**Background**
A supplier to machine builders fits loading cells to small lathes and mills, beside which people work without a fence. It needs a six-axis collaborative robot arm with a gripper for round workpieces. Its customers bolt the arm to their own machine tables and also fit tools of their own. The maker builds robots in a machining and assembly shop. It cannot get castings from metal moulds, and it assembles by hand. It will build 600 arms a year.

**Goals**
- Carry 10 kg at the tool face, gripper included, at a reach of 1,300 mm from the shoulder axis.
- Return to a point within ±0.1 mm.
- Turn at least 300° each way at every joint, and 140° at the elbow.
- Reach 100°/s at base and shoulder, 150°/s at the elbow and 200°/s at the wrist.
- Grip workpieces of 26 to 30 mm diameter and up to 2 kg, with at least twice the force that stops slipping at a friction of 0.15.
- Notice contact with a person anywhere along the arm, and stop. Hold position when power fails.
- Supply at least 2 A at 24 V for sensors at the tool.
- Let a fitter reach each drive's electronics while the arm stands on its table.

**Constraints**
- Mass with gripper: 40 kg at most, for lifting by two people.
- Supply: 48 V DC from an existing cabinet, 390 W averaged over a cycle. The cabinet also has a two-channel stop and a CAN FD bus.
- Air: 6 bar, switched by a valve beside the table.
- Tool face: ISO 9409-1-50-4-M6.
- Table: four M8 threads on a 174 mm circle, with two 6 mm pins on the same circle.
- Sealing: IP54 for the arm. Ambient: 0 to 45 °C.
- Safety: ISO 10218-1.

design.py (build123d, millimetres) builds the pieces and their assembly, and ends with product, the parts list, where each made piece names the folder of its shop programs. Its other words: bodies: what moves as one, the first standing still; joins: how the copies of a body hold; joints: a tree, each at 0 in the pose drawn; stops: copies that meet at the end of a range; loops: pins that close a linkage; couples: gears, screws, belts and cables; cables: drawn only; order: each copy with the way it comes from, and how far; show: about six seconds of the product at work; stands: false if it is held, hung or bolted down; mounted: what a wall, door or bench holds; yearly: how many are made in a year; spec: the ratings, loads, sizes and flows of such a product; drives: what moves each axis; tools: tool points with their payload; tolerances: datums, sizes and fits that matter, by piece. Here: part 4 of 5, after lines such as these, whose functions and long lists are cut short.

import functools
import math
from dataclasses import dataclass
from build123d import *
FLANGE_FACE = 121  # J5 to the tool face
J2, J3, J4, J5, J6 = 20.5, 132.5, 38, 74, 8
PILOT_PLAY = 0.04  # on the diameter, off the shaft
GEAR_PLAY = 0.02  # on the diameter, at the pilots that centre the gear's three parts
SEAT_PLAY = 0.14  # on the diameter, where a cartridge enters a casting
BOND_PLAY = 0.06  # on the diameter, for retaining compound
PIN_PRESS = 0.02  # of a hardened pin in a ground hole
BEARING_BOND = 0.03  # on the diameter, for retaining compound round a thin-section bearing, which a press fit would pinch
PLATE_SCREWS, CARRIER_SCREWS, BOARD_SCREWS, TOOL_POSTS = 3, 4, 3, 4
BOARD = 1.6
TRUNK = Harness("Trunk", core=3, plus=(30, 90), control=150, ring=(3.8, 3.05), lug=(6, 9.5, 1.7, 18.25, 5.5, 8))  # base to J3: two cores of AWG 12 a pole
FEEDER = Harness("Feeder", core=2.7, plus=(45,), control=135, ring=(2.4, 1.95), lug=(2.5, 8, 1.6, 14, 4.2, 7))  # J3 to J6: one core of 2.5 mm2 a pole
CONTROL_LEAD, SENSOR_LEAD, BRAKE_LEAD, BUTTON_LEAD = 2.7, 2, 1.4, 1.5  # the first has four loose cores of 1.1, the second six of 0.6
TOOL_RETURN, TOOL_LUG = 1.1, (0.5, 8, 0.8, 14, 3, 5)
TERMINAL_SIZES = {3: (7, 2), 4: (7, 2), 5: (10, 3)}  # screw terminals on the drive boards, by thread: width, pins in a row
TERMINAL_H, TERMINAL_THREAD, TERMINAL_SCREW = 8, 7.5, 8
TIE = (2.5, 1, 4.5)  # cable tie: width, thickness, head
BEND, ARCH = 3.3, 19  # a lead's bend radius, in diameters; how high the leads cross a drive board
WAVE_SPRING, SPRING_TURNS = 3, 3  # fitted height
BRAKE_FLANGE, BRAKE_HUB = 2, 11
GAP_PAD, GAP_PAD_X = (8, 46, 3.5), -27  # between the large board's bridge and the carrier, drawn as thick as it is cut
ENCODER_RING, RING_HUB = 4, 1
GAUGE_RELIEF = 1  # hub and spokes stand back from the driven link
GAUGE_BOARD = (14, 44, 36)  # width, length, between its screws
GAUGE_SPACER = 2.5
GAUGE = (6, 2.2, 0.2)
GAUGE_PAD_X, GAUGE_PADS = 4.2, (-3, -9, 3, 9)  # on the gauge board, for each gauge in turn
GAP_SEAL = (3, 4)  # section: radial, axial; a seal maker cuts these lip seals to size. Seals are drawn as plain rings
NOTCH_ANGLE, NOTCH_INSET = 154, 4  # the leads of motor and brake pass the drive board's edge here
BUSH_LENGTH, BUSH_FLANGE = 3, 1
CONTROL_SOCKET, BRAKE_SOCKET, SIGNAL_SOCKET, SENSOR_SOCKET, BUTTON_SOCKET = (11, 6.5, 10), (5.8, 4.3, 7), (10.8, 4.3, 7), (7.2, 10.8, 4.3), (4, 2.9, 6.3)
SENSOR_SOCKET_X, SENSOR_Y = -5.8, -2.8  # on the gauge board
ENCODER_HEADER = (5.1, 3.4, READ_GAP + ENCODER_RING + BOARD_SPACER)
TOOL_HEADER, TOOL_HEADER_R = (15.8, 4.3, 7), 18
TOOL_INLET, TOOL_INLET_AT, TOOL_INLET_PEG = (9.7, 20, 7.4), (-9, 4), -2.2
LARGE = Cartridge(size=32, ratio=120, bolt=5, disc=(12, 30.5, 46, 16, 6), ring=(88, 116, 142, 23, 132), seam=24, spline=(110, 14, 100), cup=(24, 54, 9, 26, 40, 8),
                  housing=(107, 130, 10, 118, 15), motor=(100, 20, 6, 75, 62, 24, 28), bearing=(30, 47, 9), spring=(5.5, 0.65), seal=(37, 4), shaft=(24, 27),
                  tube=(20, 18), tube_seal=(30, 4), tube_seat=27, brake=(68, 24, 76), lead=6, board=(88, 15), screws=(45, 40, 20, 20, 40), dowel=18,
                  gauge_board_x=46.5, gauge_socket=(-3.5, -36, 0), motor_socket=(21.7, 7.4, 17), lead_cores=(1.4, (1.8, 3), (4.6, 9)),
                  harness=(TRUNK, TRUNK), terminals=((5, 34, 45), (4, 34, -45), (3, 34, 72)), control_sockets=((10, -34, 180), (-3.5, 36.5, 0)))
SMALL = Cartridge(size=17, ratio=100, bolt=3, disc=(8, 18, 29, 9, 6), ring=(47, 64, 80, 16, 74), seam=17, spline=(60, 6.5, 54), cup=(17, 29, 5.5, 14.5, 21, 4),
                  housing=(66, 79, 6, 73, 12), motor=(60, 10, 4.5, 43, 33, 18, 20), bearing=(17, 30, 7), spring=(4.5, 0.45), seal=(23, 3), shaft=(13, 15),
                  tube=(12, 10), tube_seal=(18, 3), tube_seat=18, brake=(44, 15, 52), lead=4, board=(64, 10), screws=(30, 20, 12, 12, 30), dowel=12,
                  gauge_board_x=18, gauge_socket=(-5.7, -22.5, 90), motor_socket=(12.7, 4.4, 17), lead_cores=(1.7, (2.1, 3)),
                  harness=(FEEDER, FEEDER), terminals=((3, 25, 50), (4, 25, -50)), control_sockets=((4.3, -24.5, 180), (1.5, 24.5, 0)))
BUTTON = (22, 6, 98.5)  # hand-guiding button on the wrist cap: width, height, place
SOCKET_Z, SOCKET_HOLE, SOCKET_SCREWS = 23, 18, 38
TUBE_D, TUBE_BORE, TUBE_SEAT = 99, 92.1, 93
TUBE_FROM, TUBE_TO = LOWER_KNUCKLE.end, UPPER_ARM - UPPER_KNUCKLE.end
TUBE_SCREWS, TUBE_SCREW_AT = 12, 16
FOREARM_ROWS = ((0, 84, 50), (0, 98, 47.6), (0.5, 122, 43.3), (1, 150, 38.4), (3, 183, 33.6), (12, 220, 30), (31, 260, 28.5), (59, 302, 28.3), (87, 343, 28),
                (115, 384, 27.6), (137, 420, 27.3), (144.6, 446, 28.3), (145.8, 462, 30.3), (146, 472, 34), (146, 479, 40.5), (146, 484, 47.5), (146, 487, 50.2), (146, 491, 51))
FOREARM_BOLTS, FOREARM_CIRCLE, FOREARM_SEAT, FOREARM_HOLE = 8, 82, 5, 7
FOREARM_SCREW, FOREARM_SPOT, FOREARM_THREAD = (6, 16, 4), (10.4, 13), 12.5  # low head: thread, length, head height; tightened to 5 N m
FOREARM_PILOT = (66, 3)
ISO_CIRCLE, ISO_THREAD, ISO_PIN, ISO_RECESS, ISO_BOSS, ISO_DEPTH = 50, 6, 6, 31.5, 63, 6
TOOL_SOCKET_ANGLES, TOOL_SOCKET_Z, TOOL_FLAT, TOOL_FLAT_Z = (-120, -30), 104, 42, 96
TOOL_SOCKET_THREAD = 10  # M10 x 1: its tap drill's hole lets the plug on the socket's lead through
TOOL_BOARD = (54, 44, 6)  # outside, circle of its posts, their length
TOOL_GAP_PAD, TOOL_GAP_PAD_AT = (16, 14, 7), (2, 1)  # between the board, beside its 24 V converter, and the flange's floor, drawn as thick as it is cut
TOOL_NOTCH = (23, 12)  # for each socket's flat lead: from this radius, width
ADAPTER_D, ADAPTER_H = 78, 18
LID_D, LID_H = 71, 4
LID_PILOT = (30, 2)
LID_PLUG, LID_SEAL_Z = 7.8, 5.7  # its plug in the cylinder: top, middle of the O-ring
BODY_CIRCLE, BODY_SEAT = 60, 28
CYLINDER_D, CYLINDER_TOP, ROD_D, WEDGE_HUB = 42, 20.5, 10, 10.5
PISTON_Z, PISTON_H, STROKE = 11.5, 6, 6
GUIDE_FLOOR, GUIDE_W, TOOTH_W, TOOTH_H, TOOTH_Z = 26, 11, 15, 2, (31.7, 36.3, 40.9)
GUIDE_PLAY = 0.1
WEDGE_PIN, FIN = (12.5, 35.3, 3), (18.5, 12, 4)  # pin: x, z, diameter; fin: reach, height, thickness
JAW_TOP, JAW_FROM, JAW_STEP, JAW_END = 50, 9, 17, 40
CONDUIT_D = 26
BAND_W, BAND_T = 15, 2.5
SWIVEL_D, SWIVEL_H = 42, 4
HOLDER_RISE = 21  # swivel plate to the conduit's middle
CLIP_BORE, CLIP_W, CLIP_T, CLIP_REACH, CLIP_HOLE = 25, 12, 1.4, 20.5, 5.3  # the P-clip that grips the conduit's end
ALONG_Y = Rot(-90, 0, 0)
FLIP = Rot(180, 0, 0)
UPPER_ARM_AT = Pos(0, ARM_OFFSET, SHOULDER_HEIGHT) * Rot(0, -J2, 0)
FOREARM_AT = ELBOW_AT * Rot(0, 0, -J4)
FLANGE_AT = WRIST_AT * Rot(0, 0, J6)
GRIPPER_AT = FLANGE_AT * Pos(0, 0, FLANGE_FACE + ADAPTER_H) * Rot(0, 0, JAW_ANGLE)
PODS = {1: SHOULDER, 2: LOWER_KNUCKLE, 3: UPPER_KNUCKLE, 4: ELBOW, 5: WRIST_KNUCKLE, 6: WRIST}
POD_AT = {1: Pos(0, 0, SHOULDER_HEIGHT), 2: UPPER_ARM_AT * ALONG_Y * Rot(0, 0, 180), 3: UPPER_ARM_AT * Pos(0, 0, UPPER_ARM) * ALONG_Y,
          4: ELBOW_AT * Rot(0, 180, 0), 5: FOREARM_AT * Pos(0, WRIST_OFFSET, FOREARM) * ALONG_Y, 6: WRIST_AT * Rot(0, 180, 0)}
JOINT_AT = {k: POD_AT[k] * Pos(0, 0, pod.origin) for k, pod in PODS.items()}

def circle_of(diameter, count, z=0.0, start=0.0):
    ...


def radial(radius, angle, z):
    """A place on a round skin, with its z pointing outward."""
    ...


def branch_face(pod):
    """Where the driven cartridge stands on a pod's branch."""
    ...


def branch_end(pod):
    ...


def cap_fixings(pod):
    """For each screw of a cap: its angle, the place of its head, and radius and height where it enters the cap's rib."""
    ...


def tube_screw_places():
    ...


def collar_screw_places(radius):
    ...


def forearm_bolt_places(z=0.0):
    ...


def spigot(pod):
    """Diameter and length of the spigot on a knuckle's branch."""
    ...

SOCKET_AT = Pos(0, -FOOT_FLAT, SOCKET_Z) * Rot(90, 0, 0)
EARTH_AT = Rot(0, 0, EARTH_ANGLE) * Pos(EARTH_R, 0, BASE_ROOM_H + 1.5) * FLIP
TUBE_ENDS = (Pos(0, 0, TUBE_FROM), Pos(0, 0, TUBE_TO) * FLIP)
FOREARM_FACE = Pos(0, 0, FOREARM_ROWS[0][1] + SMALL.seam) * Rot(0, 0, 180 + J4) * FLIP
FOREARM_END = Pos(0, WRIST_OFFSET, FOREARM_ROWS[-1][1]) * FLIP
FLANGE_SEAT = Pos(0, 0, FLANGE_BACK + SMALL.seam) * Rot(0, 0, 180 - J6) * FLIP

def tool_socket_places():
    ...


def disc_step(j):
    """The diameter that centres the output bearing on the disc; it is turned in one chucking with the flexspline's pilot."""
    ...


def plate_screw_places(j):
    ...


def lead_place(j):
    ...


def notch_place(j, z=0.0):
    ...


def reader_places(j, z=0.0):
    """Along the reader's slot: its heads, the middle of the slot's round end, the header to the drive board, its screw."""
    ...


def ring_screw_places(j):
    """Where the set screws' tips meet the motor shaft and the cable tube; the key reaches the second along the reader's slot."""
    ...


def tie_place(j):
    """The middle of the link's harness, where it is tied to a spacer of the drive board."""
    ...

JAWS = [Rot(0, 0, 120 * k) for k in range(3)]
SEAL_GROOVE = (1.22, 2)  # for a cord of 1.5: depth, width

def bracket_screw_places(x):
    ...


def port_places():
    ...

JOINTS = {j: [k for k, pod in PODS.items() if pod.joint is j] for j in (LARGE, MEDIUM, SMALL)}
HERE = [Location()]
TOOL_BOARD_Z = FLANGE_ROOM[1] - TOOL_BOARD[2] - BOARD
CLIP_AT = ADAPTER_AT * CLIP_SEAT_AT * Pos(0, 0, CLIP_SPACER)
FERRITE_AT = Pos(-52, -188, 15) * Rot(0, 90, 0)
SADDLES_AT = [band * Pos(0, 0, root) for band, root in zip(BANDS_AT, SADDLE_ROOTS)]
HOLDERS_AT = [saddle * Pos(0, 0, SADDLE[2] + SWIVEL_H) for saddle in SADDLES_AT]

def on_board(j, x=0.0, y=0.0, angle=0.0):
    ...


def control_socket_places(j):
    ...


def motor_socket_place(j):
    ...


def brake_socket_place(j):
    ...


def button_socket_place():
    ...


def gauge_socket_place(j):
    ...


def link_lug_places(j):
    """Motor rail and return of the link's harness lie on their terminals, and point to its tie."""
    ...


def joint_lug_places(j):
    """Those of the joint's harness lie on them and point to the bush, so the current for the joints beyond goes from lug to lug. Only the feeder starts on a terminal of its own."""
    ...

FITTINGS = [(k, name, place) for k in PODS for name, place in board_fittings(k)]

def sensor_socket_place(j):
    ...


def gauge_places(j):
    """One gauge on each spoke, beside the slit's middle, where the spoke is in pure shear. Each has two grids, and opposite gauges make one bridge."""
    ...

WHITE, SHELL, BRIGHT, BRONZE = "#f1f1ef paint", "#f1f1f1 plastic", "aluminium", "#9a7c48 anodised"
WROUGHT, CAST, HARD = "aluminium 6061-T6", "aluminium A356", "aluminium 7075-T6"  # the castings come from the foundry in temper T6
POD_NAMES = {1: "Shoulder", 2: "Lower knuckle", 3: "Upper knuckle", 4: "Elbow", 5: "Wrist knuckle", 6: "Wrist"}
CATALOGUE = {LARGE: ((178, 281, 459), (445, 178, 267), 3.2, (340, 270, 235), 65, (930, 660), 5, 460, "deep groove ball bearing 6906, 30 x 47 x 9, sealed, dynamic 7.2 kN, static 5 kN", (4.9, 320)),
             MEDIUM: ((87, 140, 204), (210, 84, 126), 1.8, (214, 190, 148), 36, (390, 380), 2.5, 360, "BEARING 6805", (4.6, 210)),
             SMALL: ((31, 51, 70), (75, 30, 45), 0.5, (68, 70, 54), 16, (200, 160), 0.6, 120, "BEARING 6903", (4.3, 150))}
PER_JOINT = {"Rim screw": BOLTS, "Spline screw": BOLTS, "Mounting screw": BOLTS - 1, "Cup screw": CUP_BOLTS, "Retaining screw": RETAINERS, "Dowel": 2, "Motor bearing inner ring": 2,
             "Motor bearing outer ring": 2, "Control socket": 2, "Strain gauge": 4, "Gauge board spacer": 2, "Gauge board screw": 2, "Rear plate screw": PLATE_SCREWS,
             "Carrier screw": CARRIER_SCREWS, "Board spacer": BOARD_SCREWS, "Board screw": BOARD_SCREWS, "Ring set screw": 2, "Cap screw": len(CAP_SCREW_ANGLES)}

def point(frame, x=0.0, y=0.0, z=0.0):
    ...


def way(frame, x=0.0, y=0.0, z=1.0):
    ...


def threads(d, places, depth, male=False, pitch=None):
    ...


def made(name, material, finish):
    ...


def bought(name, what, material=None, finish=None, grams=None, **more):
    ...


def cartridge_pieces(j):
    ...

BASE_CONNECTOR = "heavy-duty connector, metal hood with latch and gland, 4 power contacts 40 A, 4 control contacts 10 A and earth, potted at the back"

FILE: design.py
PIECES = (made("Base", CAST, "#a4a4a2 paint") | made("Floor plate", "aluminium 5052-H32", BRIGHT) | made("Arm tube", WROUGHT, BRIGHT) | made("Forearm", CAST, WHITE)
          | made("Lower collar half", "PC-ABS", SHELL) | made("Upper collar half", "PC-ABS", SHELL) | made("Tool flange", WROUGHT, BRIGHT) | made("Trim ring", "acrylic", "#dfe3e6 plastic")
          | made("Large drive board", "FR4", "green") | made("Small drive board", "FR4", "green") | made("Gauge board", "FR4", "green") | made("Tool board", "FR4", "green")
          | made("Gripper adapter", WROUGHT, "#bdbcb6 anodised") | made("Gripper lid", HARD, BRONZE) | made("Gripper cylinder body", HARD, BRONZE)
          | made("Piston", WROUGHT, BRIGHT) | made("Wedge", "alloy steel 42CrMo4", "blackened steel") | made("Jaw", "alloy steel 42CrMo4", "blackened steel")
          | made("Finger", HARD, "#b9b6ac anodised") | made("Gripper cover", "stainless steel 304", "stainless steel") | made("Switch bracket", "PA12", "#2a2624 plastic")
          | made("Saddle", WROUGHT, BRIGHT) | made("Swivel plate", WROUGHT, BRIGHT)
          | bought("Base socket", BASE_CONNECTOR, "zinc", "nickel", 35) | bought("Base plug", BASE_CONNECTOR, "zinc", "nickel", 85)
          | bought("Ferrite", "clip-on ferrite for a cable of 12", "ferrite", "#c9cacb plastic", 45)
          | bought("Table grommet", "desk cable grommet 66, flange 92, black", "ABS", "black plastic", 15)
          | bought("Floor gasket", "self-adhesive flat gasket 160 x 143 x 1, with eight holes of 3.4 on a circle of 152", "rubber EPDM", "black rubber", 4.8)
          | bought("Tool socket", "circular connector M8 A, 8 pins, panel, front mount M10 x 1, with flat lead, 30 V, 1.5 A", "brass", "nickel", 8,
                   threads=threads(TOOL_SOCKET_THREAD, HERE, 6, True, 1) + threads(8, [Pos(0, 0, 10)], 6, True, 1))
          | bought("Tool socket cap", "sealing cap for an M8 connector", "PA6", "black plastic", 0.6, threads=threads(8, [Pos(0, 0, 5) * FLIP], 5, False, 1))
          | bought("Guiding button", "self-adhesive membrane key 22 x 6, 24 V, with a lead of 250 and a JST SH plug", "PET", "#e2e3e4 plastic", 0.3)
          | bought("Cap screw", "countersunk thread-forming screw for plastics 2.5 x 14, sealing coat under the head", "steel", "blackened steel", 0.5, threads=threads(2.5, [Pos(0, 0, -2)], 12, True, -1.1))
          | bought("Strain gauge", "foil strain gauge for shear, two grids at +45 and -45 degrees, 1000 ohm each, with four-core lead", "polyimide", "#c77b28 plastic", 0.005)
          | bought("Brake socket", "JST GH header and plug, 2 poles, 1 A", "PA6", "white plastic", 0.3) | bought("Gauge socket", "JST GH header and plug, 6 poles, 1 A", "PA6", "white plastic", 0.5)
          | bought("Sensor socket", "JST GH side-entry header and plug, 6 poles, 1 A", "PA6", "white plastic", 0.5)
          | bought("Control socket", "CLIK-Mate 1.5 header and plug, 4 poles, 3 A a pole", "PA6", "white plastic", 0.8)
          | bought("Button socket", "JST SH header and plug, 2 poles, 1 A", "PA6", "white plastic", 0.1)
          | bought("Tool return lug", f"crimp ring terminal M4 for {TOOL_LUG[0]} mm2", "copper", "tin", 0.6)
          | bought("Tool board inlet", "Micro-Fit 3.0 right-angle header and plug, 4 poles, 8.5 A a pole", "PA6", "black plastic", 2)
          | bought("Gap pad", "thermal gap pad {} x {} x {}, 6 W/m K, soft, tacky".format(*GAP_PAD), "silicone", "grey rubber", 4)
          | bought("Tool board gap pad", "thermal gap pad {} x {} x {}, 6 W/m K, soft, tacky".format(*TOOL_GAP_PAD), "silicone", "grey rubber", 5)
          | bought("Board spacer", "aluminium round spacer M3 x 3, plain, outside 6", "aluminium", BRIGHT, 0.16)
          | bought("Clip spacer", "aluminium round spacer M5 x 10, plain, outside 10", "aluminium", BRIGHT, 1.52)
          | bought("Conduit clip", "nylon P-clip 25 mm, 12 wide, M5, natural", "PA6", "#dcd8cf plastic", 2.3)
          | bought("Forearm screw", "low-head socket screw DIN 7984 M6 x 16, A2", "stainless steel 304", "stainless steel", 5, threads=threads(FOREARM_SCREW[0], HERE, FOREARM_SCREW[1], True))
          | bought("Encoder header", f"board-to-board connector 2 x 4, pitch 1.27, {ENCODER_HEADER[2]:g} high", "PA6", "black plastic", 0.5)
          | bought("Tool board header", "JST GH header and plug, 10 poles, 1 A a pole", "PA6", "white plastic", 0.6)
          | bought("Air fitting", "push-in pneumatic fitting M5, 4 mm tube, brass, 10 bar", "brass", "brass", 4, threads=threads(5, HERE, 4, True))
          | bought("Earth lug", "crimp ring terminal M4 for 2.5 mm2", "copper", "nickel", 1)
          | bought("Wedge pin", f"oversize dowel pin {WEDGE_PIN[2] + PIN_PRESS} x 10, hardened and ground, 60 HRC", "bearing steel", "bright steel", 0.55)
          | bought("Gauge board spacer", "self-adhesive nylon spacer 3.2 x 7 x 2.5", "PA6", "white plastic", 0.09)
          | bought("Saddle pad", "self-adhesive anti-slip pad 34 x 29 x 1.5", "rubber EPDM", "black rubber", 2)
          | bought("Arm band", "hook-and-loop band 15 x 450", "fabric", "#dcd8cf plastic", 9) | bought("Forearm band", "hook-and-loop band 15 x 300", "fabric", "#dcd8cf plastic", 6)
          | bought("Conduit holder", "swivel quick-release holder for conduit 23, stud M4", "PA6", "#dcd8cf plastic", 18, threads=threads(4, HERE, SWIVEL_H, True))
          | bought("Lower collar screw", "ISO10642 M3x35", finish="blackened steel") | bought("Upper collar screw", "ISO10642 M3x20", finish="blackened steel")
          | bought("Socket screw", "ISO4762 M3x8", finish="stainless steel") | bought("Bracket screw", "ISO7380 M3x14", finish="stainless steel")
          | bought("Cover screw", "ISO10642 M2x5", finish="stainless steel")
          | bought("Tool board post", "male-female hexagon standoff M3 x 6 + 6, 5.5 across flats, brass", "brass", "brass", 1.4,
                   threads=threads(3, HERE, 6, True) + threads(3, [Pos(0, 0, TOOL_BOARD[2])], TOOL_BOARD[2] - 1.5))
          | {name: {"bought": what} for name, what in {
              "Floor screw": "ISO7380 M3x8", "Tube screw": "ISO10642 M4x10", "Forearm dowel": "ISO2338 5x12", "Retaining screw": "ISO4762 M2.5x8", "Reader screw": "ISO7380 M3x6",
              "Gauge board screw": "ISO7380 M3x8", "Rear plate screw": "ISO10642 M3x8", "Board screw": "ISO7380 M3x10", "Tool board screw": "ISO7380 M3x5", "Adapter dowel": "ISO2338 6x12",
              "Adapter screw": "ISO4762 M6x16", "Gripper screw": "ISO4762 M4x35", "Piston seal": "ORING 39x1.5", "Rod seal": "ORING 10x1.5", "Piston screw": "ISO10642 M4x10",
              "Lid seal": "ORING 39x1.5", "Lid screw": "ISO10642 M3x10", "Riser screw": "ISO4026 M3x3", "Gripper dowel": "ISO2338 4x14",
              "Earth screw": "ISO4762 M4x8", "Ring set screw": "ISO4026 M2x6", "Finger screw": "ISO4762 M4x16", "Swivel screw": "ISO10642 M3x10",
              "Clip washer": "ISO7089 M5", "Clip screw": "ISO4762 M5x20"}.items()})
for pod_name in POD_NAMES.values():
    PIECES |= made(f"{pod_name} housing", CAST, WHITE) | made(f"{pod_name} cap", "PC-ABS", SHELL) | made(f"{pod_name} gasket", "foam", "#a9aaac plastic")
for size in JOINTS:
    PIECES |= cartridge_pieces(size)
for size, amps, grams in ((3, 50, 3), (4, 50, 2.6), (5, 85, 5.8)):
    PIECES |= (bought(f"Terminal M{size}", f"solder-in board terminal with a female thread M{size}, {amps} A", "brass", "tin", grams, threads=threads(size, [Pos(0, 0, TERMINAL_H)], TERMINAL_THREAD))
               | bought(f"Terminal screw M{size}", f"pan head socket screw M{size} x {TERMINAL_SCREW} with a captive spring washer", "steel", "zinc steel", round(size**2 / 8, 1),
                        threads=threads(size, HERE, TERMINAL_SCREW, True)))
for h, size, grams in ((TRUNK, 5, 2.2), (FEEDER, 3, 1.2)):
    PIECES |= (bought(f"{h.name} plus lug", f"bare ring terminal {h.lug[0]} mm2, M{size}", "copper", "tin", grams) | bought(f"{h.name} return lug", f"bare ring terminal {h.lug[0]} mm2, M4", "copper", "tin", grams)
               | bought(f"{h.name} tie", f"heat-stabilised cable tie, {TIE[0]} wide, round a bundle and a post", "PA66", "white plastic", 0.25))


def several(name, count, first=1):
    return [f"{name}-{first + i}" for i in range(count)]


def of(k, *names):
    """The copies of these pieces in joint k."""
    j, out = PODS[k].joint, []
    for name in names:
        count = PER_JOINT.get(name, 1)
        if name == "Drive board":
            out.append(f"Large drive board-{k}" if k <= 3 else f"Small drive board-{k - 3}")
        elif boards := [n for n, piece, _ in FITTINGS if piece == name]:
            out += [f"{name}-{i}" for i, n in enumerate(boards, 1) if n == k]
        elif name in ("housing", "cap", "gasket"):
            out.append(f"{POD_NAMES[k]} {name}-1")
        elif name in PIECES:
            out += several(name, count, (k - 1) * count + 1)
        else:
            out += several(f"{name} {j.size}", count, JOINTS[j].index(k) * count + 1)
    return out


# ================================================================ bodies, joints and drives
LINKS = ["base", "shoulder", "upper arm", "elbow", "forearm", "wrist", "flange"]
HOUSED = {1: "shoulder", 2: "upper arm", 3: "upper arm", 4: "elbow", 5: "forearm", 6: "wrist"}  # the link that holds each motor
DRIVEN = {1: "base", 2: "shoulder", 3: "elbow", 4: "forearm", 5: "wrist", 6: "flange"}  # the link on its output
# pose, sense about the cartridge's axis, travel each way (the bare arm's: the controller stops J2 at 90 above a flat table, and J5 at 110 with the gripper on), degrees a second, and the N m at which the controller limits the joint
AXES = {1: (0, 1, 360, 120, 346), 2: (J2, -1, 360, 120, 346), 3: (J3, -1, 160, 180, 163), 4: (J4, 1, 360, 225, 50), 5: (J5, 1, 360, 225, 50), 6: (J6, -1, 360, 225, 50)}
GEAR_EFFICIENCY = 0.75
PISTON_FORCE = round(0.6 * math.pi * (CYLINDER_D**2 - ROD_D**2) / 4)  # closing, at 6 bar; about half reaches the fingertips, which at a friction of 0.15 hold 2 kg three times over


def rated_torque(j):
    """What the motor gives through the gear for any length of time, but no more than the gear's permissible mean torque."""
    (_, mean, _), _, motor_torque = CATALOGUE[j][:3]
    return min(mean, math.floor(motor_torque * j.ratio * GEAR_EFFICIENCY))


def holder_parts(n):
    return [f"Saddle pad-{n}", f"Saddle-{n}", f"Arm band-{n}" if n < 3 else "Forearm band-1", f"Swivel plate-{n}", *several("Swivel screw", 2, 2 * n - 1), f"Conduit holder-{n}"]


TOOL_PLUGS = [*several("Tool board header", 2), "Tool board inlet-1"]
TERMINALS, TERMINAL_SCREWS = ([f"{name} M{size}" for size in TERMINAL_SIZES] for name in ("Terminal", "Terminal screw"))
LUGS, TIES = ["Trunk plus lug", "Trunk return lug", "Feeder plus lug", "Feeder return lug", "Tool return lug"], ["Trunk tie", "Feeder tie"]
BOARD_SOCKETS = [*TERMINALS, "Control socket", "Motor socket", "Brake socket", "Gauge socket", "Button socket"]
CLIP_PARTS = ["Clip spacer-1", "Conduit clip-1", "Clip washer-1", "Clip screw-1"]
bodies = {
    "base": ["Base-1", "Floor gasket-1"], "shoulder": [],
    "upper arm": ["Arm tube-1", *several("Tube screw", 2 * TUBE_SCREWS), *several("Lower collar half", 2), *several("Upper collar half", 2), *several("Lower collar screw", 4),
                  *several("Upper collar screw", 4), *holder_parts(1), *holder_parts(2)],
    "elbow": [], "forearm": ["Forearm-1", "Forearm dowel-1", *several("Forearm screw", FOREARM_BOLTS), *holder_parts(3)], "wrist": ["Guiding button-1"],
    "flange": ["Tool flange-1", "Trim ring-1", "Tool board gap pad-1", "Tool board-1", *several("Tool board post", TOOL_POSTS), *several("Tool board screw", TOOL_POSTS), *TOOL_PLUGS,
               *several("Tool socket", 2), *several("Tool socket cap", 2), "Gripper adapter-1", "Adapter dowel-1", *several("Adapter screw", 4), "Gripper lid-1", "Lid seal-1", *several("Lid screw", 3),
               "Gripper cylinder body-1", "Riser screw-1", "Gripper dowel-1", *several("Gripper screw", 3), "Rod seal-1", "Gripper cover-1", *several("Cover screw", 3), *several("Switch bracket", 3),
               *several("Bracket screw", 6), *several("Air fitting", 2), *CLIP_PARTS],
    "piston": ["Piston-1", "Piston seal-1", "Piston screw-1", "Wedge-1"]}
joins = [["Floor gasket-1", "Base-1", "glue"], ["Arm tube-1", "Lower knuckle housing-1", "glue"], ["Arm tube-1", "Upper knuckle housing-1", "glue"], ["Trim ring-1", "Tool flange-1", "glue"],
         ["Wedge-1", "Piston-1", "glue"],  # a releasable anaerobic sealant, so that no air passes the piston's screw; the screw carries the load
         ["Guiding button-1", "Wrist cap-1", "glue"], ["Adapter dowel-1", "Gripper adapter-1", "press"], ["Forearm dowel-1", "Wrist knuckle housing-1", "press"],
         ["Gripper dowel-1", "Gripper cylinder body-1", "press"], ["Tool board gap pad-1", "Tool flange-1", "glue"], *([header, "Tool board-1", "solder"] for header in TOOL_PLUGS)]
for n, link in ((1, "Arm tube-1"), (2, "Arm tube-1"), (3, "Forearm-1")):
    pad, saddle, band = holder_parts(n)[:3]
    joins += [[pad, saddle, "glue"], [band, link, "tie"], [band, saddle, "tie"]]  # the band is pulled tight and closed by hook and loop
joints, couples, drives, loops = [], [], [], []
for k, (pose, sense, travel, speed, peak) in AXES.items():
    disc_dowel, housing_dowel, shaft_screw, tube_screw = of(k, "Dowel", "Ring set screw")
    bodies[HOUSED[k]] += of(k, "housing", "cap", "gasket", "Cap screw", "Gap seal", "Mounting screw", "Output bearing inner ring", "Circular spline", "Spline screw", "Motor housing",
                            "Shaft seal", "Motor bearing outer ring", "Wave spring", "Stator", "Stator winding", "Rear plate", "Rear plate screw", "Lead grommet", "Brake body", "Carrier",
                            "Carrier screw", "Tube bearing outer ring", "Encoder reader", "Reader screw", "Gap pad", "Board spacer", "Drive board", "Board screw", "Encoder header",
                            "Cable bush", *BOARD_SOCKETS, *LUGS, *TERMINAL_SCREWS, *TIES) + [housing_dowel]
    bodies[DRIVEN[k]] += of(k, "Torque disc", "Grease shield", "Cable tube", "Tube liner", "Flexspline", "Cup screw", "Output bearing outer ring", "Retaining screw", "Rim screw", "Strain gauge",
                            "Gauge board", "Sensor socket", "Gauge board spacer", "Gauge board screw", "Tube bearing inner ring", "Output encoder ring") + [disc_dowel, tube_screw]
    bodies[f"J{k} rotor"] = of(k, "Motor shaft", "Rotor", "Wave generator", "Tube seal", "Motor bearing inner ring", "Brake disc", "Motor encoder ring") + [shaft_screw]
    axis = {"type": "hinge", "at": point(JOINT_AT[k], z=PODS[k].joint.seam), "axis": way(JOINT_AT[k], z=sense)}
    joints += [{"name": f"J{k}", "on": LINKS[k - 1], "moves": LINKS[k], **axis, "range": [-travel - pose, travel - pose]}, {"name": f"J{k} rotor", "on": HOUSED[k], "moves": f"J{k} rotor", **axis}]
    couples.append({"follows": f"J{k} rotor", "drive": f"J{k}", "ratio": PODS[k].joint.ratio * (1 if HOUSED[k] == LINKS[k] else -1), "between": of(k, "Wave generator", "Flexspline"), "unit": True})
    drives.append({"joint": f"J{k}", "by": of(k, "Stator", "Rotor"), "rated": rated_torque(PODS[k].joint), "peak": peak, "speed": speed, "brake": True})
    joins += [[disc_dowel, *of(k, "Torque disc"), "press"], [housing_dowel, *of(k, "Motor housing"), "press"], [*of(k, *TIES), of(k, "Board spacer")[0], "tie"]]
    for names, holder, how in ((("Wave generator", "Motor bearing inner ring"), "Motor shaft", "press"), (("Rotor",), "Motor shaft", "glue"), (("Tube seal",), "Wave generator", "press"),
                               (("Stator",), "Motor housing", "glue"), (("Shaft seal",), "Motor housing", "press"), (("Lead grommet",), "Rear plate", "press"),
                               (("Gap seal",), "housing", "press"), (("gasket",), "housing", "glue"), (("Tube bearing outer ring", "Gap pad"), "Carrier", "glue"),
                               (("Cable tube",), "Torque disc", "press"), (("Tube liner",), "Cable tube", "press"), (("Cable bush",), "Drive board", "press"),
                               (("Grease shield", "Strain gauge", "Gauge board spacer"), "Torque disc", "glue"), (("Sensor socket",), "Gauge board", "solder"),
                               ((*BOARD_SOCKETS, "Encoder header"), "Drive board", "solder")):
        joins += [[copy, *of(k, holder), how] for copy in of(k, *names)]
joints.append({"name": "grip", "type": "slide", "on": "flange", "moves": "piston", "at": point(GRIPPER_AT, z=PISTON_Z), "axis": way(GRIPPER_AT), "range": [-STROKE / 2, STROKE / 2]})
drives.append({"joint": "grip", "by": ["Gripper cylinder body-1", "Piston-1"], "rated": PISTON_FORCE, "peak": PISTON_FORCE, "speed": 100})
for n, jaw in enumerate((GRIPPER_AT * turn for turn in JAWS), 1):
    bodies[f"jaw {n}"] = [f"Jaw-{n}", f"Wedge pin-{n}", f"Finger-{n}", *several("Finger screw", 2, 2 * n - 1)]
    joins.append([f"Wedge pin-{n}", f"Jaw-{n}", "press"])
    joints.append({"name": f"jaw {n}", "type": "slide", "on": "flange", "moves": f"jaw {n}", "at": point(jaw, JAW_END / 2, 0, WEDGE_PIN[1]), "axis": way(jaw, 1, 0, 0), "range": [-STROKE / 2, STROKE / 2]})
    loops.append({"between": ["piston", f"jaw {n}"], "type": "slot", "at": point(jaw, WEDGE_PIN[0], 0, WEDGE_PIN[1]), "axis": way(jaw, 0, 1, 0), "along": way(jaw, 1, 0, -1)})


# ================================================================ order of assembly
def put(names, frame, travel, z=1.0):
    """The copies come in along the frame's z, from the side that z gives."""
    return {"put": [names] if isinstance(names, str) else names, "from": way(frame, z=z), "travel": travel}


def one_by_one(names, frame, places, travel):
    return [put(name, frame * place, travel) for name, place in zip(names, places)]


def group(name, first, *steps):
    return {"group": name, "steps": [{"put": [first] if isinstance(first, str) else first}, *steps]}


def cartridge_steps(k):
    """One joint, built, run in and tested on the bench. Board, magnet rings, carrier and brake are only screwed on, and slide off again over the harness's lugs and plugs."""
    j, at = PODS[k].joint, JOINT_AT[k]
    rear, front = (lambda *names: put(of(k, *names), at, j.board_z)), (lambda *names: put(of(k, *names), at, 60, -1))
    front_bearing, rear_bearing = (list(rings) for rings in zip(of(k, "Motor bearing inner ring"), of(k, "Motor bearing outer ring")))
    disc_dowel, housing_dowel = of(k, "Dowel")
    # The rotor is bonded on the shaft first and the stator in the housing; as one bought kit they stand in one step
    ring_screws = one_by_one(of(k, "Ring set screw"), at, ring_screw_places(j), 40)
    return [group(f"J{k} gauge board", of(k, "Gauge board"), front("Sensor socket")),
            group(f"J{k} output", of(k, "Torque disc"), put(disc_dowel, at, 20, -1), rear("Cable tube"), put(of(k, "Tube liner"), at, j.board_z, -1), front("Strain gauge"), front("Gauge board spacer"),
                  put(f"@J{k} gauge board", at, 20, -1), front("Gauge board screw"), rear("Grease shield"), rear("Flexspline"), rear("Cup screw")),
            group(f"J{k} carrier", of(k, "Carrier"), rear("Tube bearing inner ring", "Tube bearing outer ring"), rear("Encoder reader"), rear("Reader screw")),
            group(f"J{k} board", of(k, "Drive board"), rear(*BOARD_SOCKETS), front("Encoder header")),
            group(f"J{k} shaft", of(k, "Motor shaft"), put(front_bearing, at, 60, -1)),  # pressed on by its inner ring, so that no force passes the balls
            group(f"J{k} cartridge", of(k, "Motor housing"), put(housing_dowel, at, 25, -1), rear("Shaft seal"), put(f"@J{k} shaft", at, j.board_z), front("Wave generator"), front("Tube seal"),
                  rear("Stator", "Stator winding", "Rotor"), put(rear_bearing, at, j.board_z), rear("Wave spring"), rear("Rear plate"), rear("Lead grommet"),
                  *one_by_one(of(k, "Rear plate screw"), at, plate_screw_places(j), 12), rear("Brake body", "Brake disc"), rear("Motor encoder ring"), ring_screws[0],
                  front("Circular spline"), front("Output bearing inner ring", "Output bearing outer ring"), front("Spline screw"),
                  put(f"@J{k} output", at, j.board_z, -1), front("Retaining screw"), put(f"@J{k} carrier", at, 50), rear("Carrier screw"), rear("Output encoder ring"), ring_screws[1],
                  rear("Board spacer", "Gap pad"), put(f"@J{k} board", at, 30), rear("Board screw"))]


def wiring_steps(k):
    """Under the open cap: the bush goes round the cores, lugs and plugs go on, and the link's harness is tied."""
    return [*(put(name, JOINT_AT[k], 25) for name in of(k, "Cable bush", *LUGS)), put(of(k, *TERMINAL_SCREWS), JOINT_AT[k], 25), {"put": of(k, *TIES), "in_place": "tied"}]


def cap_steps(k):
    heads = [head for _, head, _, _ in cap_fixings(PODS[k])]
    return [put(of(k, "gasket"), POD_AT[k], 120), put("@wrist cap" if k == 6 else of(k, "cap"), POD_AT[k], 120), *one_by_one(of(k, "Cap screw"), POD_AT[k], heads, 14)]


def rim_screws(k):
    return put(of(k, "Rim screw"), JOINT_AT[k], 170)


def mounting_screws(k):
    return put(of(k, "Mounting screw"), JOINT_AT[k], 170)


def gap_seal(k):
    return put(of(k, "Gap seal"), JOINT_AT[k], 20, -1)


def cartridge(k):
    return put(f"@J{k} cartridge", JOINT_AT[k], 40)


# Arm tube and knuckles are bonded and screwed in a jig that keeps J2 and J3 parallel. Each cap is pressed down on its gasket while its screws go in.
# Each harness section comes finished and tested, and is led through its link and cable tube as these go together. The first is the base socket's pigtail: its lugs and its plug go in by the
# socket's hole and up through J1. The guiding button is plugged in while its cap is held beside the wrist.
FLOOR = Location()
ARM_ENDS = [UPPER_ARM_AT * end for end in TUBE_ENDS]
OUTWARD = [jaw * Rot(0, 90, 0) for jaw in JAWS]
order = [step for k in PODS for step in cartridge_steps(k)] + [
    group("shoulder", of(1, "housing"), gap_seal(1)),
    group("upper arm", "Arm tube-1", put(of(2, "housing"), ARM_ENDS[0], 40, -1), put(of(3, "housing"), ARM_ENDS[1], 40, -1),
          *one_by_one(several("Tube screw", 2 * TUBE_SCREWS), FLOOR, [end * p for end in ARM_ENDS for p in tube_screw_places()], 14), gap_seal(2), gap_seal(3)),
    group("elbow", of(4, "housing"), gap_seal(4), cartridge(3), rim_screws(3)),
    group("wrist knuckle", of(5, "housing"), put("Forearm dowel-1", FOREARM_AT, 15, -1), gap_seal(5)),
    group("forearm", "Forearm-1", put("@wrist knuckle", FOREARM_AT, 20),
          *({"put": [name], "path": [[25 * v for v in way(FOREARM_AT, z=-1)], [80 * v for v in way(FOREARM_AT * FOREARM_END * p, 1, 0, 0)]]}
            for name, p in zip(several("Forearm screw", FOREARM_BOLTS), forearm_bolt_places())), cartridge(4), rim_screws(4)),
    group("wrist", of(6, "housing"), gap_seal(6), cartridge(5), rim_screws(5)),
    group("tool board", "Tool board-1", put(TOOL_PLUGS, FLANGE_AT, 10, -1)),
    group("flange", "Tool flange-1", put("Trim ring-1", FLANGE_AT, 15, -1),
          *one_by_one(several("Tool socket", 2) + several("Tool socket cap", 2), FLANGE_AT, 2 * tool_socket_places(), 15), put("Tool board gap pad-1", FLANGE_AT, 50, -1),
          put(several("Tool board post", TOOL_POSTS), FLANGE_AT, 50, -1), put("@tool board", FLANGE_AT, 50, -1), put(several("Tool board screw", TOOL_POSTS), FLANGE_AT, 50, -1), cartridge(6), rim_screws(6)),
    group("wrist cap", "Wrist cap-1", put("Guiding button-1", POD_AT[6] * ALONG_Y, 10, -1)),
    group("piston", "Piston-1", put("Piston seal-1", GRIPPER_AT, 10)), group("lid", "Gripper lid-1", put("Lid seal-1", GRIPPER_AT, 10)),
    group("gripper", "Gripper cylinder body-1", put("Rod seal-1", GRIPPER_AT, 30, -1), put("Wedge-1", GRIPPER_AT, 40), put("@piston", GRIPPER_AT, 20, -1), put("Piston screw-1", GRIPPER_AT, 25, -1),
          *one_by_one(several("Jaw", 3), GRIPPER_AT, OUTWARD, 42), *one_by_one(several("Wedge pin", 3), GRIPPER_AT, [jaw * ALONG_Y for jaw in JAWS], 45),
          put("Gripper cover-1", GRIPPER_AT, 10), put(several("Cover screw", 3), GRIPPER_AT, 10), put(["Riser screw-1", "Gripper dowel-1"], GRIPPER_AT, 10, -1),
          put("@lid", GRIPPER_AT, 15, -1), put(several("Lid screw", 3), GRIPPER_AT, 15, -1),
          *one_by_one(several("Switch bracket", 3), GRIPPER_AT, OUTWARD, 15), *one_by_one(several("Bracket screw", 6), GRIPPER_AT, bracket_screw_places(0), 20),
          *one_by_one(several("Air fitting", 2), GRIPPER_AT, port_places(), 10)),
    {"put": ["Base-1"]}, put(["Base socket-1", "Base plug-1"], SOCKET_AT, 15), put(several("Socket screw", 2), SOCKET_AT, 65),
    put("Earth lug-1", EARTH_AT, 25), put("Earth screw-1", EARTH_AT, 30), cartridge(1), rim_screws(1),
    put("Floor gasket-1", FLOOR, 10, -1), put("Floor plate-1", FLOOR, 10, -1), put(several("Floor screw", 8), FLOOR, 12, -1), put("@shoulder", JOINT_AT[1], 170), mounting_screws(1),
    cartridge(2), rim_screws(2), put("@upper arm", JOINT_AT[2], 170), mounting_screws(2),
    *(step for k in (3, 4, 5, 6) for step in (put(f"@{DRIVEN[k]}", JOINT_AT[k], 150, -1), mounting_screws(k))),
    *(step for k in PODS for step in wiring_steps(k) + cap_steps(k)),
    *(step for end, name in zip(ARM_ENDS, ("Lower", "Upper")) for step in (
        *one_by_one(several(f"{name} collar half", 2), end, [radial(0, 0, 0), radial(0, 180, 0)], 80), *one_by_one(several(f"{name} collar screw", 4), end, collar_screw_places(0), 40))),
    group("adapter", "Gripper adapter-1", put("Adapter dowel-1", FLANGE_AT, 10, -1)), put("@adapter", FLANGE_AT, 15), put(several("Adapter screw", 4), FLANGE_AT, 30),
    put("@gripper", FLANGE_AT, 10), put(several("Gripper screw", 3), FLANGE_AT, 60), put(several("Finger", 3), FLANGE_AT, 10), put(several("Finger screw", 6), FLANGE_AT, 75),
    *(put(name, CLIP_AT, 30) for name in CLIP_PARTS), put("Table grommet-1", FLOOR, 20), put("Ferrite-1", FLOOR, 30)]
for n, place in enumerate(SADDLES_AT, 1):
    pad, saddle, band, plate, *screws, holder = holder_parts(n)
    order += [put(pad, place, 20), put(saddle, place, 20), {"put": [band], "in_place": "wound"}, put(plate, place, 20), put(screws, place, 20), put(holder, place, 20)]


# ================================================================ cables
def at(body, frame, x=0.0, y=0.0, z=0.0, heading=None):
    return [body, point(frame, x, y, z), way(frame, *heading) if heading else None]


def backward(path):
    return [[body, place, heading and [-v for v in heading]] for body, place, heading in path[::-1]]


def headed(path):
    """Where no heading is given, a cable runs evenly between its neighbours."""
    spots = [Vector(*place) for _, place, _ in path]
    legs = [(b - a).normalized() for a, b in zip(spots, spots[1:])]
    headings = [(a + b).normalized() for a, b in zip([legs[0], *legs], [*legs, legs[-1]])]
    return [[body, place, given or [round(v, 4) for v in even]] for (body, place, given), even in zip(path, headings)]


def cable(d, finish, path):
    return {"d": d, "finish": finish, "through": headed(path)}


def core(path, first, last=None):
    """One loose core beside a bundle's path, from its first point; with a last one, it winds evenly round the path to get there."""
    path = headed(path)
    spots, headings = ([Vector(*stop[n]) for stop in path] for n in (1, 2))
    offsets, runs = [Vector(*first[1]) - spots[0]], [0.0]
    for a, b, p, q in zip(headings, headings[1:], spots, spots[1:]):
        offsets.append(offsets[-1] - (a + b) * (offsets[-1].dot(b) / (1 + a.dot(b))))
        runs.append(runs[-1] + (q - p).length)
    lay = offsets[-1].get_signed_angle(Vector(*last[1]) - spots[-1], headings[-1]) / runs[-1] if last else 0
    return [[body, point(Pos(spot + offset.rotate(Axis((0, 0, 0), heading), lay * run))), heading] for (body, _, heading), spot, offset, run in zip(path, spots, offsets, runs)]


IN, OUT = (0, 0, -1), (0, 0, 1)

def arch(k, start, socket, size, bend, height=ARCH):
    """In joint k: up from a place, across the drive board, and down into the plug in a socket of this size."""
    frame, link, top = JOINT_AT[k], HOUSED[k], on_board(PODS[k].joint).position.Z + height
    a, b = start.position, (socket * Pos(0, 0, size[2])).position
    across = Vector(b.X - a.X, b.Y - a.Y).normalized()
    rise, fall = Vector(a.X, a.Y, top - bend), Vector(b.X, b.Y, top - bend)
    stops = [(a, OUT), (rise, OUT), (rise + (across + OUT) * bend, across), (fall - (across + IN) * bend, across), (fall, IN), (b, IN)]
    return [at(link, frame, *spot, tuple(heading)) for (spot, heading), (after, _) in zip(stops, [*stops[1:], stops[0]]) if (spot - after).length > 1]


def tails(k, h, spots, lugs, socket):
    """A harness's ends on joint k's drive board, each from its place in bush or tie: the cores of each pole into one lug, the control lead into its plug."""
    frame, link, count, out = JOINT_AT[k], HOUSED[k], len(h.plus), []
    for lug, pole in zip(lugs, (spots[:count], spots[count:-1])):
        start, mouth, into = (pole[0].position + pole[-1].position) / 2, (lug * Pos(h.lug[3], 0, h.lug[4] / 2)).position, Vector(*way(lug, -1, 0, 0))
        spare = (mouth - start).dot(Vector(OUT) - into)  # the straight run before or after the bend
        straight = at(link, frame, *(start + Vector(OUT) * spare), OUT) if spare > 0 else at(link, frame, *(mouth + into * spare), tuple(into))
        path = [at(link, frame, *start, OUT), straight, at(link, frame, *mouth, tuple(into))]
        out += [core(path, at(link, frame * spot)) for spot in pole]
    return [*out, arch(k, spots[-1], socket, CONTROL_SOCKET, BEND * CONTROL_LEAD)]


def through_joint(k):
    """Each core from the liner's mouth through the cable tube and the bush to its end."""
    j = PODS[k].joint
    h = j.harness[1]
    ends = tails(k, h, [Rot(0, 0, angle) * on_board(j, h.ring[0]) * Pos(0, 0, BUSH_FLANGE) for angle in h.angles], joint_lug_places(j), control_socket_places(j)[1])
    return [[at(DRIVEN[k], JOINT_AT[k] * Rot(0, 0, angle), h.ring[1], heading=OUT), *end] for angle, end in zip(h.angles, ends)]


def past_tie(k, mirrored=True):
    """Each core from the tie to its end."""
    j = PODS[k].joint
    h = j.harness[0]
    return tails(k, h, [tie_place(j) * Rot(0, 0, 180 - angle if mirrored else angle) * Pos(h.ring[1], 0) for angle in h.angles], link_lug_places(j), control_socket_places(j)[0])


def out_of_joint(k):
    return [at(DRIVEN[k], JOINT_AT[k], z=z, heading=IN) for z in (0, -7)]


def round_cartridge(k):
    """From the pod's branch to the tie: a quarter turn round the motor, or three quarters where the next joint is near, for length to twist in."""
    pod, frame, link = PODS[k], POD_AT[k], HOUSED[k]
    j = pod.joint
    lane, tie = j.housing[0] / 2 + j.harness[0].radius + 3, pod.origin + tie_place(j).position.Z
    if pod.drives:
        turns = [at(link, frame * Rot(0, 0, angle), lane, 0, z, (0, 1, rise)) for angle, z, rise in ((140, -6, -0.2), (200, -16, -0.1), (260, -20, 0), (320, tie / 2 - 27, 0.3))]
    else:
        turns = [at(link, frame, 0, lane + 30, 0, (0, -1, 0)), at(link, frame * Rot(0, 0, 45), lane, 0, 0.1 * tie, (0, -1, 0.2))]
    return [*turns, at(link, JOINT_AT[k] * tie_place(j), heading=OUT)]


def harness(h, first, path, last):
    """One section: its cores run side by side along the path, and on into their ends."""
    colours = ["red rubber"] * len(h.plus) + ["black rubber"] * len(h.plus) + ["grey rubber"]
    return [cable(size, colour, backward(a) + core(path, a[0], b[0])[1:-1] + b) for size, colour, a, b in zip(h.sizes, colours, first, last)]


def base_section():
    """From J1 in a loop round the base's room into the socket's potted back."""
    loop = [at("base", FLOOR, *spot, heading) for spot, heading in (((0, 18, 11), (0, 1, 0)), ((-23, 44, 11), (-1, 0, 0)), ((-50, 8, 11), (0, -1, 0)), ((-26, -26, 15), (1, -0.6, 0.2)),
                                                                    ((0, -56, SOCKET_Z), (0, -1, 0)))]
    ends = [[at("base", SOCKET_AT * Rot(0, 0, 180 - angle), TRUNK.ring[1], 0, -8, OUT)] for angle in TRUNK.angles]
    return harness(TRUNK, through_joint(1), [*out_of_joint(1), *loop, at("base", SOCKET_AT, z=-8, heading=OUT)], ends)


def tool_section():
    """From J6 once round the flange's room into the tool board's plug, whose back is potted."""
    (x, y), z = TOOL_INLET_AT, TOOL_BOARD_Z - 5.2
    path = [out_of_joint(6)[0], at("flange", FLANGE_AT, 11, 1, z, (1, 0.2, 0)), at("flange", FLANGE_AT, x + 29, 13, z, (0, 1, 0)), at("flange", FLANGE_AT, x + 11, 25, z, (-1, 0, 0)),
            at("flange", FLANGE_AT, x, y + TOOL_INLET[1] / 2, z + 1, (0, -1, 0))]
    return [cable(size, colour, backward(end) + core(path, end[0])[1:]) for size, colour, end in zip((TOOL_RETURN, CONTROL_LEAD), ("black rubber", "grey rubber"), through_joint(6)[1:])]


def motor_lead(k):
    """Loose cores: through the rear plate's grommet and the board's notch, and in a bow into their plug on top."""
    j, frame, link = PODS[k].joint, JOINT_AT[k], HOUSED[k]
    size, *layers = j.lead_cores
    winding, notch, socket = lead_place(j) * Pos(0, 0, -j.plate - 2), notch_place(j, j.board_z + BOARD), motor_socket_place(j)
    bend = (notch.position - socket.position).length / 2
    path = [at(link, frame * winding, heading=OUT), at(link, frame * lead_place(j), z=BRAKE_FLANGE, heading=OUT), *arch(k, notch, socket, j.motor_socket, bend, j.motor_socket[2] + bend)]
    return [cable(size, "orange rubber", core(path, at(link, frame * winding * spot))) for circle, count in layers for spot in circle_of(circle, count)]


def brake_lead(k):
    j, frame, link = PODS[k].joint, JOINT_AT[k], HOUSED[k]
    coil, edge = frame * Rot(0, 0, NOTCH_ANGLE + 6) * Pos(j.brake[0] / 2, 0, j.carrier_z + 5), notch_place(j, j.carrier_z + 14) * Pos(NOTCH_INSET, 0)
    return cable(BRAKE_LEAD, "red rubber", [at(link, coil, heading=(1, 0, 0)), *arch(k, edge, brake_socket_place(j), BRAKE_SOCKET, BEND * BRAKE_LEAD)])


def sensor_lead(k):
    """From the gauge board in a slack loop under the torque disc, and beside the harness through tube and bush."""
    j, frame, output = PODS[k].joint, JOINT_AT[k], DRIVEN[k]
    h, bend = j.harness[1], BEND * SENSOR_LEAD
    mouth, _, face = (sensor_socket_place(j) * Pos(-SENSOR_SOCKET[0] / 2, 0, SENSOR_SOCKET[2] / 2)).position
    (x, y, _), side = (Rot(0, 0, -h.control) * Pos(h.ring[1], 0)).position, SENSOR_Y - bend
    near, far = min(mouth, 2 * bend) - bend, x - 2 * bend
    loop = (((mouth, SENSOR_Y), (-1, 0, 0)), *[((near + bend, SENSOR_Y), (-1, 0, 0))] * (mouth > 2 * bend), ((near, side), (0, -1, 0)),
            (((near + far) / 2, side - (near - far) / 2), (-1, 0, 0)), ((far, y - bend), (0, 1, 0)), ((x - bend, y), (1, 0, 0)))
    bush = Rot(0, 0, -h.control) * on_board(j, h.ring[0])
    return cable(SENSOR_LEAD, "grey rubber", [*(at(output, frame, *spot, face, heading) for spot, heading in loop), at(output, frame, x, y, face + bend, OUT),
                                              *arch(k, bush, gauge_socket_place(j), SIGNAL_SOCKET, bend)])


def button_lead():
    """It lies in a coil under the wrist cap, so the cap comes 150 off before the plug has to be drawn."""
    frame = POD_AT[6]
    coil = [at("wrist", frame * Rot(0, 0, angle), r, 0, z, (0, 1, -0.2)) for angle, r, z in ((0, 13, 93), (90, 18, 87), (180, 22, 81), (270, 24, 74), (0, 25, 67), (90, 26, 60), (170, 27, 53))]
    return cable(BUTTON_LEAD, "grey rubber", [*(at("wrist", frame, 0, y, BUTTON[2], (0, 1, 0)) for y in (-27.5, -22)), *coil,
                                              at("wrist", JOINT_AT[6] * button_socket_place(), z=BUTTON_SOCKET[2], heading=IN)])


def tool_lead(angle):
    """Flat, from an M8 socket through the board's notch and in a bow into its header."""
    side, top, r = FLANGE_AT * Rot(0, 0, angle), TOOL_BOARD_Z - TOOL_HEADER[2], TOOL_NOTCH[0] + 2.5
    return cable(1.2, "grey rubber", [at("flange", side, TOOL_FLAT - 6, 0, TOOL_SOCKET_Z, (-1, 0, 0)), at("flange", side, r + 4, 0, TOOL_SOCKET_Z, (-1, 0, 0)),
                                      at("flange", side, r, 0, TOOL_SOCKET_Z - 4, IN), at("flange", side, r, 0, top, IN),
                                      at("flange", side, (r + TOOL_HEADER_R) / 2, 0, top - (r - TOOL_HEADER_R) / 2, (-1, 0, 0)), at("flange", side, TOOL_HEADER_R, 0, top, OUT)])


def gauge_leads(k):
    """From each gauge round the disc's rim, and over the gauge board's edge to its pads."""
    j, frame, link = PODS[k].joint, JOINT_AT[k], DRIVEN[k]
    low, high, edge = GAUGE_RELIEF - 0.4, GAUGE_RELIEF - GAUGE_SPACER - BOARD - 0.5, j.gauge_board_x + GAUGE_BOARD[0] / 2
    rounds = ((0, ()), (2, (70, 50, 30)), (1.4, range(-160, -10, 20)), (2.2, (-70, -50, -30)))  # inset from the cable way, angles
    return [cable(0.5, "white plastic", [at(link, frame * gauge, GAUGE[0] / 2, 0, 0.4, (1, 0, 0)), *(at(link, frame * radial(j.opening - inset, angle, low)) for angle in angles),
                                         *(at(link, frame, edge + 2.4, math.copysign(2, angle) - pad, low, (0, -angle, 0)) for angle in angles[:1]),
                                         at(link, frame, edge + 2.4, -pad, (low + high) / 2, IN), at(link, frame, j.gauge_board_x + GAUGE_PAD_X, -pad, high, (-1, 0, 0))])
            for gauge, pad, (inset, angles) in zip(gauge_places(j), GAUGE_PADS, rounds)]


def through_holder(n, link):
    return [at(link, HOLDERS_AT[n], side * BAND_W / 2, 0, HOLDER_RISE, (-1, 0, 0)) for side in (1, -1)]


CONDUIT_END = CLIP_AT * Pos(-CLIP_REACH, 0, CLIP_BORE / 2 + CLIP_T)  # in the clip; y runs toward the fingers
AIR_LOOPS = (((62, 94, -4), (68, 108, -30), (73, 118, -56), (62, 140, -68), (60, 175, -62), (64, 198, -40)),  # (radius, angle, z) on the gripper
             ((59, 58, 0), (59, 86, -24), (60, 114, -52), (55, 142, -58), (54, 175, -54), (57, 199, -37)))


def air_tube(n):
    """From a fitting, in a loop over the flange, into the conduit's end."""
    return cable(4, "#ecebe2 plastic", [at("flange", GRIPPER_AT * port_places()[n], z=12, heading=OUT), *(at("flange", GRIPPER_AT * radial(*bow)) for bow in AIR_LOOPS[n]),
                                        at("flange", CONDUIT_END, 0, -CLIP_W / 2 - 2, 5 - 10 * n, (0, 1, 0))])


CONDUIT_FOOT = (("base", (-138, -122, 4)), ("base", (-121, -122, 31)), ("base", (-91, -118, 60)), ("shoulder", (-49, -110, 88)), ("shoulder", (1, -100, 109)), ("shoulder", (57, -82, 124)), ("shoulder", (98, -42, 135)), ("shoulder", (119, 10, 153)), ("shoulder", (115, 70, 186)), ("upper arm", (94, 130, 229)), ("upper arm", (57, 187, 295)))
CONDUIT_ARCH = (("upper arm", (-90, 204, 681)), ("upper arm", (-96, 202, 746)), ("upper arm", (-119, 196, 807)), ("elbow", (-159, 184, 841)), ("elbow", (-213, 166, 849)), ("elbow", (-278, 138, 829)), ("elbow", (-327, 106, 785)), ("elbow", (-351, 74, 723)), ("forearm", (-355, 46, 655)), ("forearm", (-365, 35, 606)))
CONDUIT_LOOP = (("forearm", (-435, 66, 545)), ("forearm", (-487, 76, 524)), ("forearm", (-556, 74, 497)), ("forearm", (-616, 56, 457)), ("wrist", (-645, 26, 404)), ("flange", (-652, -4, 346)), ("flange", (-641, -16, 298)))

# Supply, all from the control cabinet through the base connector and the seven harness sections, board to board. Three rails of 48 V share one return:
#   Motor rail, 8 A mean: the three-phase bridge of each drive board, which feeds its motor by the orange cores (rated and peak: 17 and 21 A a phase in J1 and J2, 12 and 15 A in J3, on four
#   poles; 4 and 5.4 A in J4 to J6). With every motor beyond it at peak torque and top speed, a section carries 71, 51, 30, 16, 11 or 5.4 A, for the half second of a start; lifting the payload takes 28 A.
#   The trunk, up to J3, has two cores of AWG 12 a pole, each on a 40 A contact of the base connector, and goes from lug to lug; the cabinet fuses it at 40 A, slow.
#   The feeder, from J3 to J6, has one core of 2.5 mm2 a pole, behind a fuse of 20 A on J3's board. The cabinet's braking resistor stays on the rail when it is cut.
#   Safe rail, 1 A, fused at 2 A, in the control lead: each brake, by the red lead and two switches in series, one for each processor; and the switch that passes 12 V to the gate drivers.
#   Nothing conducts from the motor rail to it, so a motor that is driven by the arm cannot keep a brake open.
#   Auxiliary rail, 2 A, fused at 3 A, in the control lead, and the only one that the tool board takes. Behind that board's fuse it makes 24 V, 3 A: 1.5 A behind a circuit breaker for each M8 socket,
#   0.5 A at most for each output. On each drive board it makes 12 V, 1 A and 3.3 V, 0.6 A for both processors, both encoders (by the board-to-board header), the gauge board (by the grey lead)
#   and the guiding button (on J6's board).
#   Earth: from the base connector's earth contact, by the green and yellow lead, to a screw of its own in the base.
#   CAN FD, 5 Mbit/s: one pair in the control lead. Both processors of a joint are on it; each has an encoder and a gauge bridge of its own, and either can stop the joint.
#   The stop button is on the cabinet's pendant. The drives slow down (stop category 1); then two contacts in series cut the safe rail, the brakes close in 20 ms, and the bridges go dead 0.1 to 0.3 s
#   after them; last, two more contacts cut the motor rail. The encoders still report.
#   To free someone, the cabinet's release key gives the safe rail back without the motor rail, and one brake at a time is opened.
#   Air, 6 bar, from a 5/2 valve outside, whose two coils let it keep its position without power: two tubes in the conduit.
# All cores are loose, fine-stranded and insulated with ETFE, and are laid untwisted with the zero marks in line, at mid range. They slide freely in the cable tube, and are gripped only in the
# drive board's bush and at the far end of the next link (the sensor's lead: in its plug, behind a slack loop), so a full turn spreads over some 100 diameters of a core or more.
# The conduit is finely corrugated and slides in its holders; a clip on the adapter grips its end. While it is fitted, the controller is set to less than the joints' full turns. It is drawn smooth
# The gauges' leads are bonded to the disc along their way.
cables = [
    cable(12, "black rubber", [at("base", SOCKET_AT, z=55, heading=OUT), at("base", FERRITE_AT, z=17, heading=IN), at("base", FERRITE_AT, z=-17, heading=IN),
                               at("base", FLOOR, -128, -164, 18), at("base", FLOOR, -160, -136, 6, (-1, 0.8, -0.7))]),
    cable(CONDUIT_D, "#ededeb plastic", [*(at(link, FLOOR, *spot) for link, spot in CONDUIT_FOOT), *through_holder(0, "upper arm"), *through_holder(1, "upper arm"),
                                         *(at(link, FLOOR, *spot) for link, spot in CONDUIT_ARCH), *through_holder(2, "forearm"),
                                         *(at(link, FLOOR, *spot) for link, spot in CONDUIT_LOOP), *(at("flange", CONDUIT_END, y=side * (CLIP_W / 2 + 2), heading=(0, -1, 0)) for side in (1, -1))]),
    air_tube(0), air_tube(1),
    cable(2.6, "#9cb52c plastic", [at("base", SOCKET_AT, 5.5, -2, -8, IN), at("base", FLOOR, 6, -50, SOCKET_Z - 3, (0, 1, 0)), at("base", FLOOR, 13, -37.5, 18.5, (1, 0.3, -0.05)), at("base", EARTH_AT, -14, 0, 2.3, (1, 0, 0))]),
    *base_section(),
    *harness(TRUNK, through_joint(2), out_of_joint(2) + round_cartridge(1), past_tie(1)),
    *harness(TRUNK, past_tie(2, False), backward(round_cartridge(2)) + round_cartridge(3), past_tie(3)),
    *harness(FEEDER, through_joint(3), out_of_joint(3) + round_cartridge(4), past_tie(4)),
    *harness(FEEDER, through_joint(4), [*out_of_joint(4), *(at("forearm", FOREARM_AT, 0, y, z) for y, z, _ in FOREARM_ROWS[3:12]), *round_cartridge(5)], past_tie(5)),
    *harness(FEEDER, through_joint(5), out_of_joint(5) + round_cartridge(6), past_tie(6)),
    *tool_section(), *(tool_lead(angle) for angle in TOOL_SOCKET_ANGLES), button_lead(),
    *(lead for k in PODS for lead in (*motor_lead(k), brake_lead(k), sensor_lead(k), *gauge_leads(k)))]


def band(d, place, size):
    """A round feature: its diameter, a height on the piece's axis or else a place on its own, and its band."""
    return {"at": point(place) if isinstance(place, Location) else [0, 0, place], "d": round(d, 2), "size": size}


def level(r, z, each_way=0.03):
    """A turned face, by a radius on it."""
    return {"at": [0, r, z], "place": each_way}


def plane(x, y, z, each_way):
    """A milled or ground face, by a point on it."""
    return {"at": [round(v, 3) for v in (x, y, z)], "place": each_way}


def fits(*features):
    return {"general": "ISO 2768-mK", "features": list(features)}


def recess_band(j, place):
    return band(j.ring[2] + SEAT_PLAY, place * Pos(0, 0, j.seam / 2), "H8")


def guide_faces(play, each_way):
    """Flanks and teeth of a jaw, or of its guide."""
    x, flank, tooth = JAW_END - 10, (GUIDE_W - play) / 2, (GUIDE_W + TOOTH_W) / 4
    return [(x, side * y, z, each_way) for side in (-1, 1) for y, z in ((flank, BODY_SEAT), *((tooth, z) for low in TOOTH_Z for z in (low + play / 2, low + TOOTH_H - play / 2)))]


tolerances = {
    "Base": fits(recess_band(LARGE, JOINT_AT[1])),
    "Arm tube": fits(band(TUBE_SEAT, TUBE_FROM + 10, "H8"), band(TUBE_SEAT, TUBE_TO - 10, "H8")),
    "Forearm": fits(band(FOREARM_PILOT[0], FOREARM_END * Pos(0, 0, 2), "H8"), recess_band(SMALL, FOREARM_FACE)),
    "Tool flange": fits(band(ISO_RECESS, FLANGE_FACE - 3, "H7"), band(ISO_PIN, Pos(ISO_CIRCLE / 2, 0, FLANGE_FACE - 3), "H7"), recess_band(SMALL, FLANGE_SEAT)),
    "Gripper adapter": fits(band(ISO_RECESS - PILOT_PLAY, -2, "h7"), band(LID_PILOT[0], ADAPTER_H - 2, "H8")),
    "Gripper lid": fits(band(LID_PILOT[0] - PILOT_PLAY, -1, "h8"), band(CYLINDER_D - PILOT_PLAY, LID_H + 0.3, "h8"), band(CYLINDER_D - 2 * SEAL_GROOVE[0], LID_SEAL_Z, "h9")),
    "Gripper cylinder body": fits(band(CYLINDER_D, PISTON_Z + 3, "H8"), plane(JAW_END - 10, 0, GUIDE_FLOOR, 0.025),
                                  *(plane(*point(jaw, x, y, z), each_way) for jaw in JAWS for x, y, z, each_way in guide_faces(0, 0.025)
                                    if y >= -GUIDE_W / 2 or abs(z - WEDGE_PIN[1]) < TOOTH_H)),  # a tooth runs on into the next guide, unless the pin's way parts it
    "Jaw": fits(plane(JAW_END - 10, 0, GUIDE_FLOOR + GUIDE_PLAY / 2, 0.015), *(plane(*face) for face in guide_faces(GUIDE_PLAY, 0.015))),
    "Piston": fits(band(CYLINDER_D - GUIDE_PLAY, PISTON_Z + 1.5, "h8"))}
for k, pod in PODS.items():
    j = pod.joint
    tolerances[f"{POD_NAMES[k]} housing"] = fits(band(j.housing[0], pod.seat + j.shelf / 2, "H8"), band(j.ring[2] + 2 * GAP_SEAL[0], pod.mouth + GAP_SEAL[1] / 2, "H8"),
                                                 recess_band(pod.drives, branch_face(pod)) if pod.drives else band(spigot(pod)[0] - BOND_PLAY, branch_end(pod) * Pos(0, 0, 2), "h8"))
for j in JOINTS:
    shoulder, seat, rim = j.bearing[0] / 2 + 0.7, j.bearing[1] / 2 - 1, j.register / 2 - 1.5  # the faces that set the wave spring's room and the read heads' gaps
    tolerances[f"Torque disc {j.size}"] = fits(band(disc_step(j) - GEAR_PLAY, j.rim + 0.6, "h6"), band(j.cup[3] - GEAR_PLAY, j.disc[0] + 1.5, "h6"), band(j.tube[0], j.disc[0], "H7"),
                                               band(j.ring[2], j.rim / 2, "h8"))
    tolerances[f"Motor housing {j.size}"] = fits(band(j.spline[0], j.front_z - 1, "H6"), band(j.bearing[1], j.wall_z - 2, "H6"), band(j.motor[0] + BOND_PLAY, j.stack_z + 5, "H8"),
                                                 band(j.register, j.plate_z + 1, "H7"), band(j.housing[0] - SEAT_PLAY, j.seat_z + j.shelf / 2, "h8"), band(j.seal[0], j.front_z + 3, "H8"),
                                                 level(seat, j.wall_z - j.bearing[2]), level(j.register / 2 - 0.2, j.plate_z))
    tolerances[f"Motor shaft {j.size}"] = fits(level(shoulder, j.wall_z), level(shoulder, j.plate_z), plane(j.shaft[1] / 2 + 0.2, 0, j.shaft_end - ENCODER_RING, 0.03))
    tolerances[f"Rear plate {j.size}"] = fits(band(j.register - PILOT_PLAY, j.plate_z + 1, "h7"), band(j.bearing[1], j.plate_z + 2, "H7"), level(seat, j.plate_z + j.bearing[2] + WAVE_SPRING),
                                              level(rim, j.plate_z), level(rim, j.brake_z))
    tolerances[f"Carrier {j.size}"] = fits(band(j.register - PILOT_PLAY, j.carrier_z + 2, "h7"), band(j.tube_seat + BEARING_BOND, j.tube_bearing_z + 2, "H7"), level(rim, j.carrier_z),
                                           level(j.tube_seat / 2 - 0.5, j.tube_bearing_z), plane(*point(reader_places(j, j.reader_z)[2]), 0.05))
